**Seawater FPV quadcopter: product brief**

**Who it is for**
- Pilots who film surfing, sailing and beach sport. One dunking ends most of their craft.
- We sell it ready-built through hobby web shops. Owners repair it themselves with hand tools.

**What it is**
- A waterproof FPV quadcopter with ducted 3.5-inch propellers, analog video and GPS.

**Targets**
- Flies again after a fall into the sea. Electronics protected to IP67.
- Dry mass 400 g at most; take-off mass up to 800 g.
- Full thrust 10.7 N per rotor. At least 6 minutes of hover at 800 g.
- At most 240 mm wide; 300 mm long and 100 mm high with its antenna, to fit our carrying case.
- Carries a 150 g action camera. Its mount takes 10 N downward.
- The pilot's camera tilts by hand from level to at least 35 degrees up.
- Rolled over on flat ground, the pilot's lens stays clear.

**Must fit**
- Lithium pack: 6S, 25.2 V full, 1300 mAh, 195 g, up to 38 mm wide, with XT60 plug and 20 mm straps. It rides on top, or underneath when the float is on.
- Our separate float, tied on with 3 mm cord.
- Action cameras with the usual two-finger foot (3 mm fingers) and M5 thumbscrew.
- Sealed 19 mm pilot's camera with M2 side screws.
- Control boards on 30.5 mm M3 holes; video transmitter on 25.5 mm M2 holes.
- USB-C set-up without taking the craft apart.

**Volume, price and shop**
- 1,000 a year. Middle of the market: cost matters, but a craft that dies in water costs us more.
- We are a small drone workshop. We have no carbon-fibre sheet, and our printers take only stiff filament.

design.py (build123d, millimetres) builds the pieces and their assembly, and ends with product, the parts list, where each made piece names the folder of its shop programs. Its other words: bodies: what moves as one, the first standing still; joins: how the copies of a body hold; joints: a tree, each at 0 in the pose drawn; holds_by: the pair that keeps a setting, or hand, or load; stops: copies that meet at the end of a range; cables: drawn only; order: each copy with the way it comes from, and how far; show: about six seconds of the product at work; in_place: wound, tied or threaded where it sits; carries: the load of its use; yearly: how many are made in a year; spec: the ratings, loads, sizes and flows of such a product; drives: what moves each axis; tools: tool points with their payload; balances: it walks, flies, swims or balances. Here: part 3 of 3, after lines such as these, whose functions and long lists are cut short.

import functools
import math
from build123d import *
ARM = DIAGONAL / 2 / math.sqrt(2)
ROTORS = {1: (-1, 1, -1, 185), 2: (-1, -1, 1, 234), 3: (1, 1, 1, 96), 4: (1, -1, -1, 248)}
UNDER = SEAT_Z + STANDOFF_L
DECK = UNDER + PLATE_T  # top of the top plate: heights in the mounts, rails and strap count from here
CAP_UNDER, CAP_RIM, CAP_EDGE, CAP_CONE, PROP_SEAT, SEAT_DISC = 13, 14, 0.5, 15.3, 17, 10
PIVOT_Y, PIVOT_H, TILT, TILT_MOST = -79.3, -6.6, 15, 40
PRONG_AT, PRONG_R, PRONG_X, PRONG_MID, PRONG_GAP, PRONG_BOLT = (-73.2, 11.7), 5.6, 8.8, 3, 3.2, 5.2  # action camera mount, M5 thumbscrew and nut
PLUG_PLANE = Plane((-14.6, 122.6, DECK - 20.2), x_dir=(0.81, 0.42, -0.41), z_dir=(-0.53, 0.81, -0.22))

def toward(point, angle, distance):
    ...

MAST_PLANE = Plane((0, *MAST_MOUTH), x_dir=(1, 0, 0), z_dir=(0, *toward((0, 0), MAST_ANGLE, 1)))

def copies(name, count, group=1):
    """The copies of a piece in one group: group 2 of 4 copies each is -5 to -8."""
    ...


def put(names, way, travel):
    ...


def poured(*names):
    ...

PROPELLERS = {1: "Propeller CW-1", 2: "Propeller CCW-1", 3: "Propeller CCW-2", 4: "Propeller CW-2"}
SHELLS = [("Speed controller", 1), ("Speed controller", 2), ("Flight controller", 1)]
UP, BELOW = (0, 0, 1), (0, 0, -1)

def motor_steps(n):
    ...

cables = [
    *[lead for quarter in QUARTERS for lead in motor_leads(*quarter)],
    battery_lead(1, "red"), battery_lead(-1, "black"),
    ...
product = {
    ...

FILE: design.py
    "tools": [{"on": "Camera mount-1", "at": [0, PRONG_AT[0], DECK + PRONG_AT[1]], "payload_kg": 0.15}],
    "balances": True,
    "carries": [{"on": ["Battery pad-1"], "newtons": 16}],  # a 195 g battery at full thrust
    "cables": cables,
    "order": [
        *[group for n in ROTORS for group in motor_steps(n)],
        # The boards are varnished but for their solder pads and the socket, and these lie outside the shells. Each is soldered while open, and then sealed.
        # On the bench the speed controller gets the battery leads and its end of the link.
        *[{"group": f"{board.lower()} shell {k}", "steps": [{"put": [f"{board} shell-{k}"]}, poured(f"{board} potting-{k}")]} for board, k in SHELLS],
        {"group": "speed controller", "steps": [{"put": ["Speed controller-1"]}, put("Capacitor-1", BELOW, 6), put(copies("Grommet", 4, 1), UP, 8),
                                                put("@speed controller shell 1", UP, 6), put("@speed controller shell 2", BELOW, 16), poured("Battery lead seal-1", "Link seal-1")]},
        {"group": "flight controller", "steps": [{"put": ["Flight controller-1"]}, put("USB socket-1", UP, 6), put(copies("Grommet", 4, 2), UP, 8), put("@flight controller shell 1", BELOW, 6),
                                                 poured("Socket seal-1"), put("USB plug-1", (-1, 0, 0), 8)]},
        {"group": "nose", "steps": [{"put": ["Camera mount-1"]}, put("Camera-1", (0, *toward((0, 0), -90 - TILT, 1)), 25), put("Camera screw-1", (-1, 0, 0), 10), put("Camera screw-2", (1, 0, 0), 10)]},
        {"group": "cage", "steps": [{"put": ["Cross standoff-1"]}, put("Side rail-1", (-1, 0, 0), 10), put("Side rail-2", (1, 0, 0), 10), put("Cross screw-1", (-1, 0, 0), 10), put("Cross screw-2", (1, 0, 0), 10),
                                    put(copies("Rail nut", 2, 1), (-1, 0, 0), 8), put(copies("Rail nut", 2, 2), (1, 0, 0), 8)]},
        {"group": "belly", "steps": [{"put": ["Bottom plate-1"]}, put("Belly pad-1", BELOW, 10), put("Video transmitter-1", UP, 10), put(copies("Transmitter screw", 4), BELOW, 10)]},
        {"put": ["Top plate-1"]},
        put("Battery pad-1", UP, 10),
        put("@nose", (0, -1, 0), 45), put(copies("Mount screw", 2), UP, 25), put(copies("Mount nut", 2), BELOW, 12),
        put("GPS frame-1", UP, 12), put("GPS-1", UP, 10), put("Tail mount-1", (0, 1, 0), 30), put(copies("Standoff", 7), BELOW, 22), put(copies("Deck screw", 7), UP, 12),
        # the dipole's two flexible arms go out through their holes from the well; both coaxial leads drop through it with their plugs on
        {"put": ["Receiver antenna-1"], "in_place": "threaded"}, put("Video antenna-1", tuple(MAST_PLANE.z_dir), 15), put("Receiver-1", BELOW, 12),
        *[put(f"@motor {n}", BELOW, 10) for n in ROTORS], put(copies("Motor screw", 16), UP, 10),
        put(copies("Stack screw", 4), UP, 25), put(copies("Post nut", 4), BELOW, 20),
        put("@cage", UP, 25), put(copies("Rail screw", 4), BELOW, 12),
        put("Strap buckle-1", (-1, 0, 0), 10), {"put": ["Strap-1"], "in_place": "threaded"},
        # with the craft on its back, the motor leads go into their holes from the plate's side and are soldered from the open one
        put("@speed controller", BELOW, 22), poured(*copies("Motor lead seal", 2)), put("@flight controller", BELOW, 15), put(copies("Stack nut", 4), BELOW, 10),
        {"put": copies("Lead tape", 4), "in_place": "wound"},
        put("Battery plug-1", tuple(PLUG_PLANE.z_dir), 10), put(copies("Shrink sleeve", 2), tuple(-PLUG_PLANE.z_dir), 6), {"put": ["Cable tie-1"], "in_place": "tied"},
        {"put": ["Front lead tie-1"], "in_place": "tied"}, {"put": ["Rear lead tie-1"], "in_place": "tied"},
        put("Guard-1", BELOW, 20), put(copies("Guard screw", 3), BELOW, 18),
        # link, camera, GPS, receiver and transmitter are soldered to the flight controller's pads, which face the open belly, and tried before they are sealed
        poured(*copies("Port seal", 2)), put("@belly", BELOW, 15), put(copies("Belly screw", 4), BELOW, 20),
        put(list(PROPELLERS.values()), BELOW, 15), put(copies("Propeller screw", 8), BELOW, 15),
    ],
    "show": [
        {"move": {"camera tilt": -TILT}, "seconds": 0.6},
        {"move": {"camera tilt": TILT_MOST - TILT}, "seconds": 0.9},
        {"move": {f"rotor {n}": 360 for n in ROTORS}, "seconds": 1.5},
        {"move": {f"rotor {n}": 3240 for n in ROTORS}, "seconds": 3, "steady": True},
    ],
    # The rating against water is that of each sealed unit: there is no hull, and the motors and the XT60 run wet
    # The loads are those of full thrust: where each hub hands it to its bell (the blades bear it only spinning), and a 150 g action camera.
    "spec": {"grams": 325, "size": [213, None, None], "volts": 25.2, "ip": 67,
             "loads": [*[{"on": f"Bell cap-{n}", "newtons": 10.7, "way": list(UP), "at": [sx * ARM, sy * ARM, UNDER - PROP_SEAT]} for n, (sx, sy, _, _) in ROTORS.items()],
                       {"on": "Camera mount-1", "newtons": 10, "way": list(BELOW), "at": [0, PRONG_AT[0], DECK + PRONG_AT[1]]}]},
}
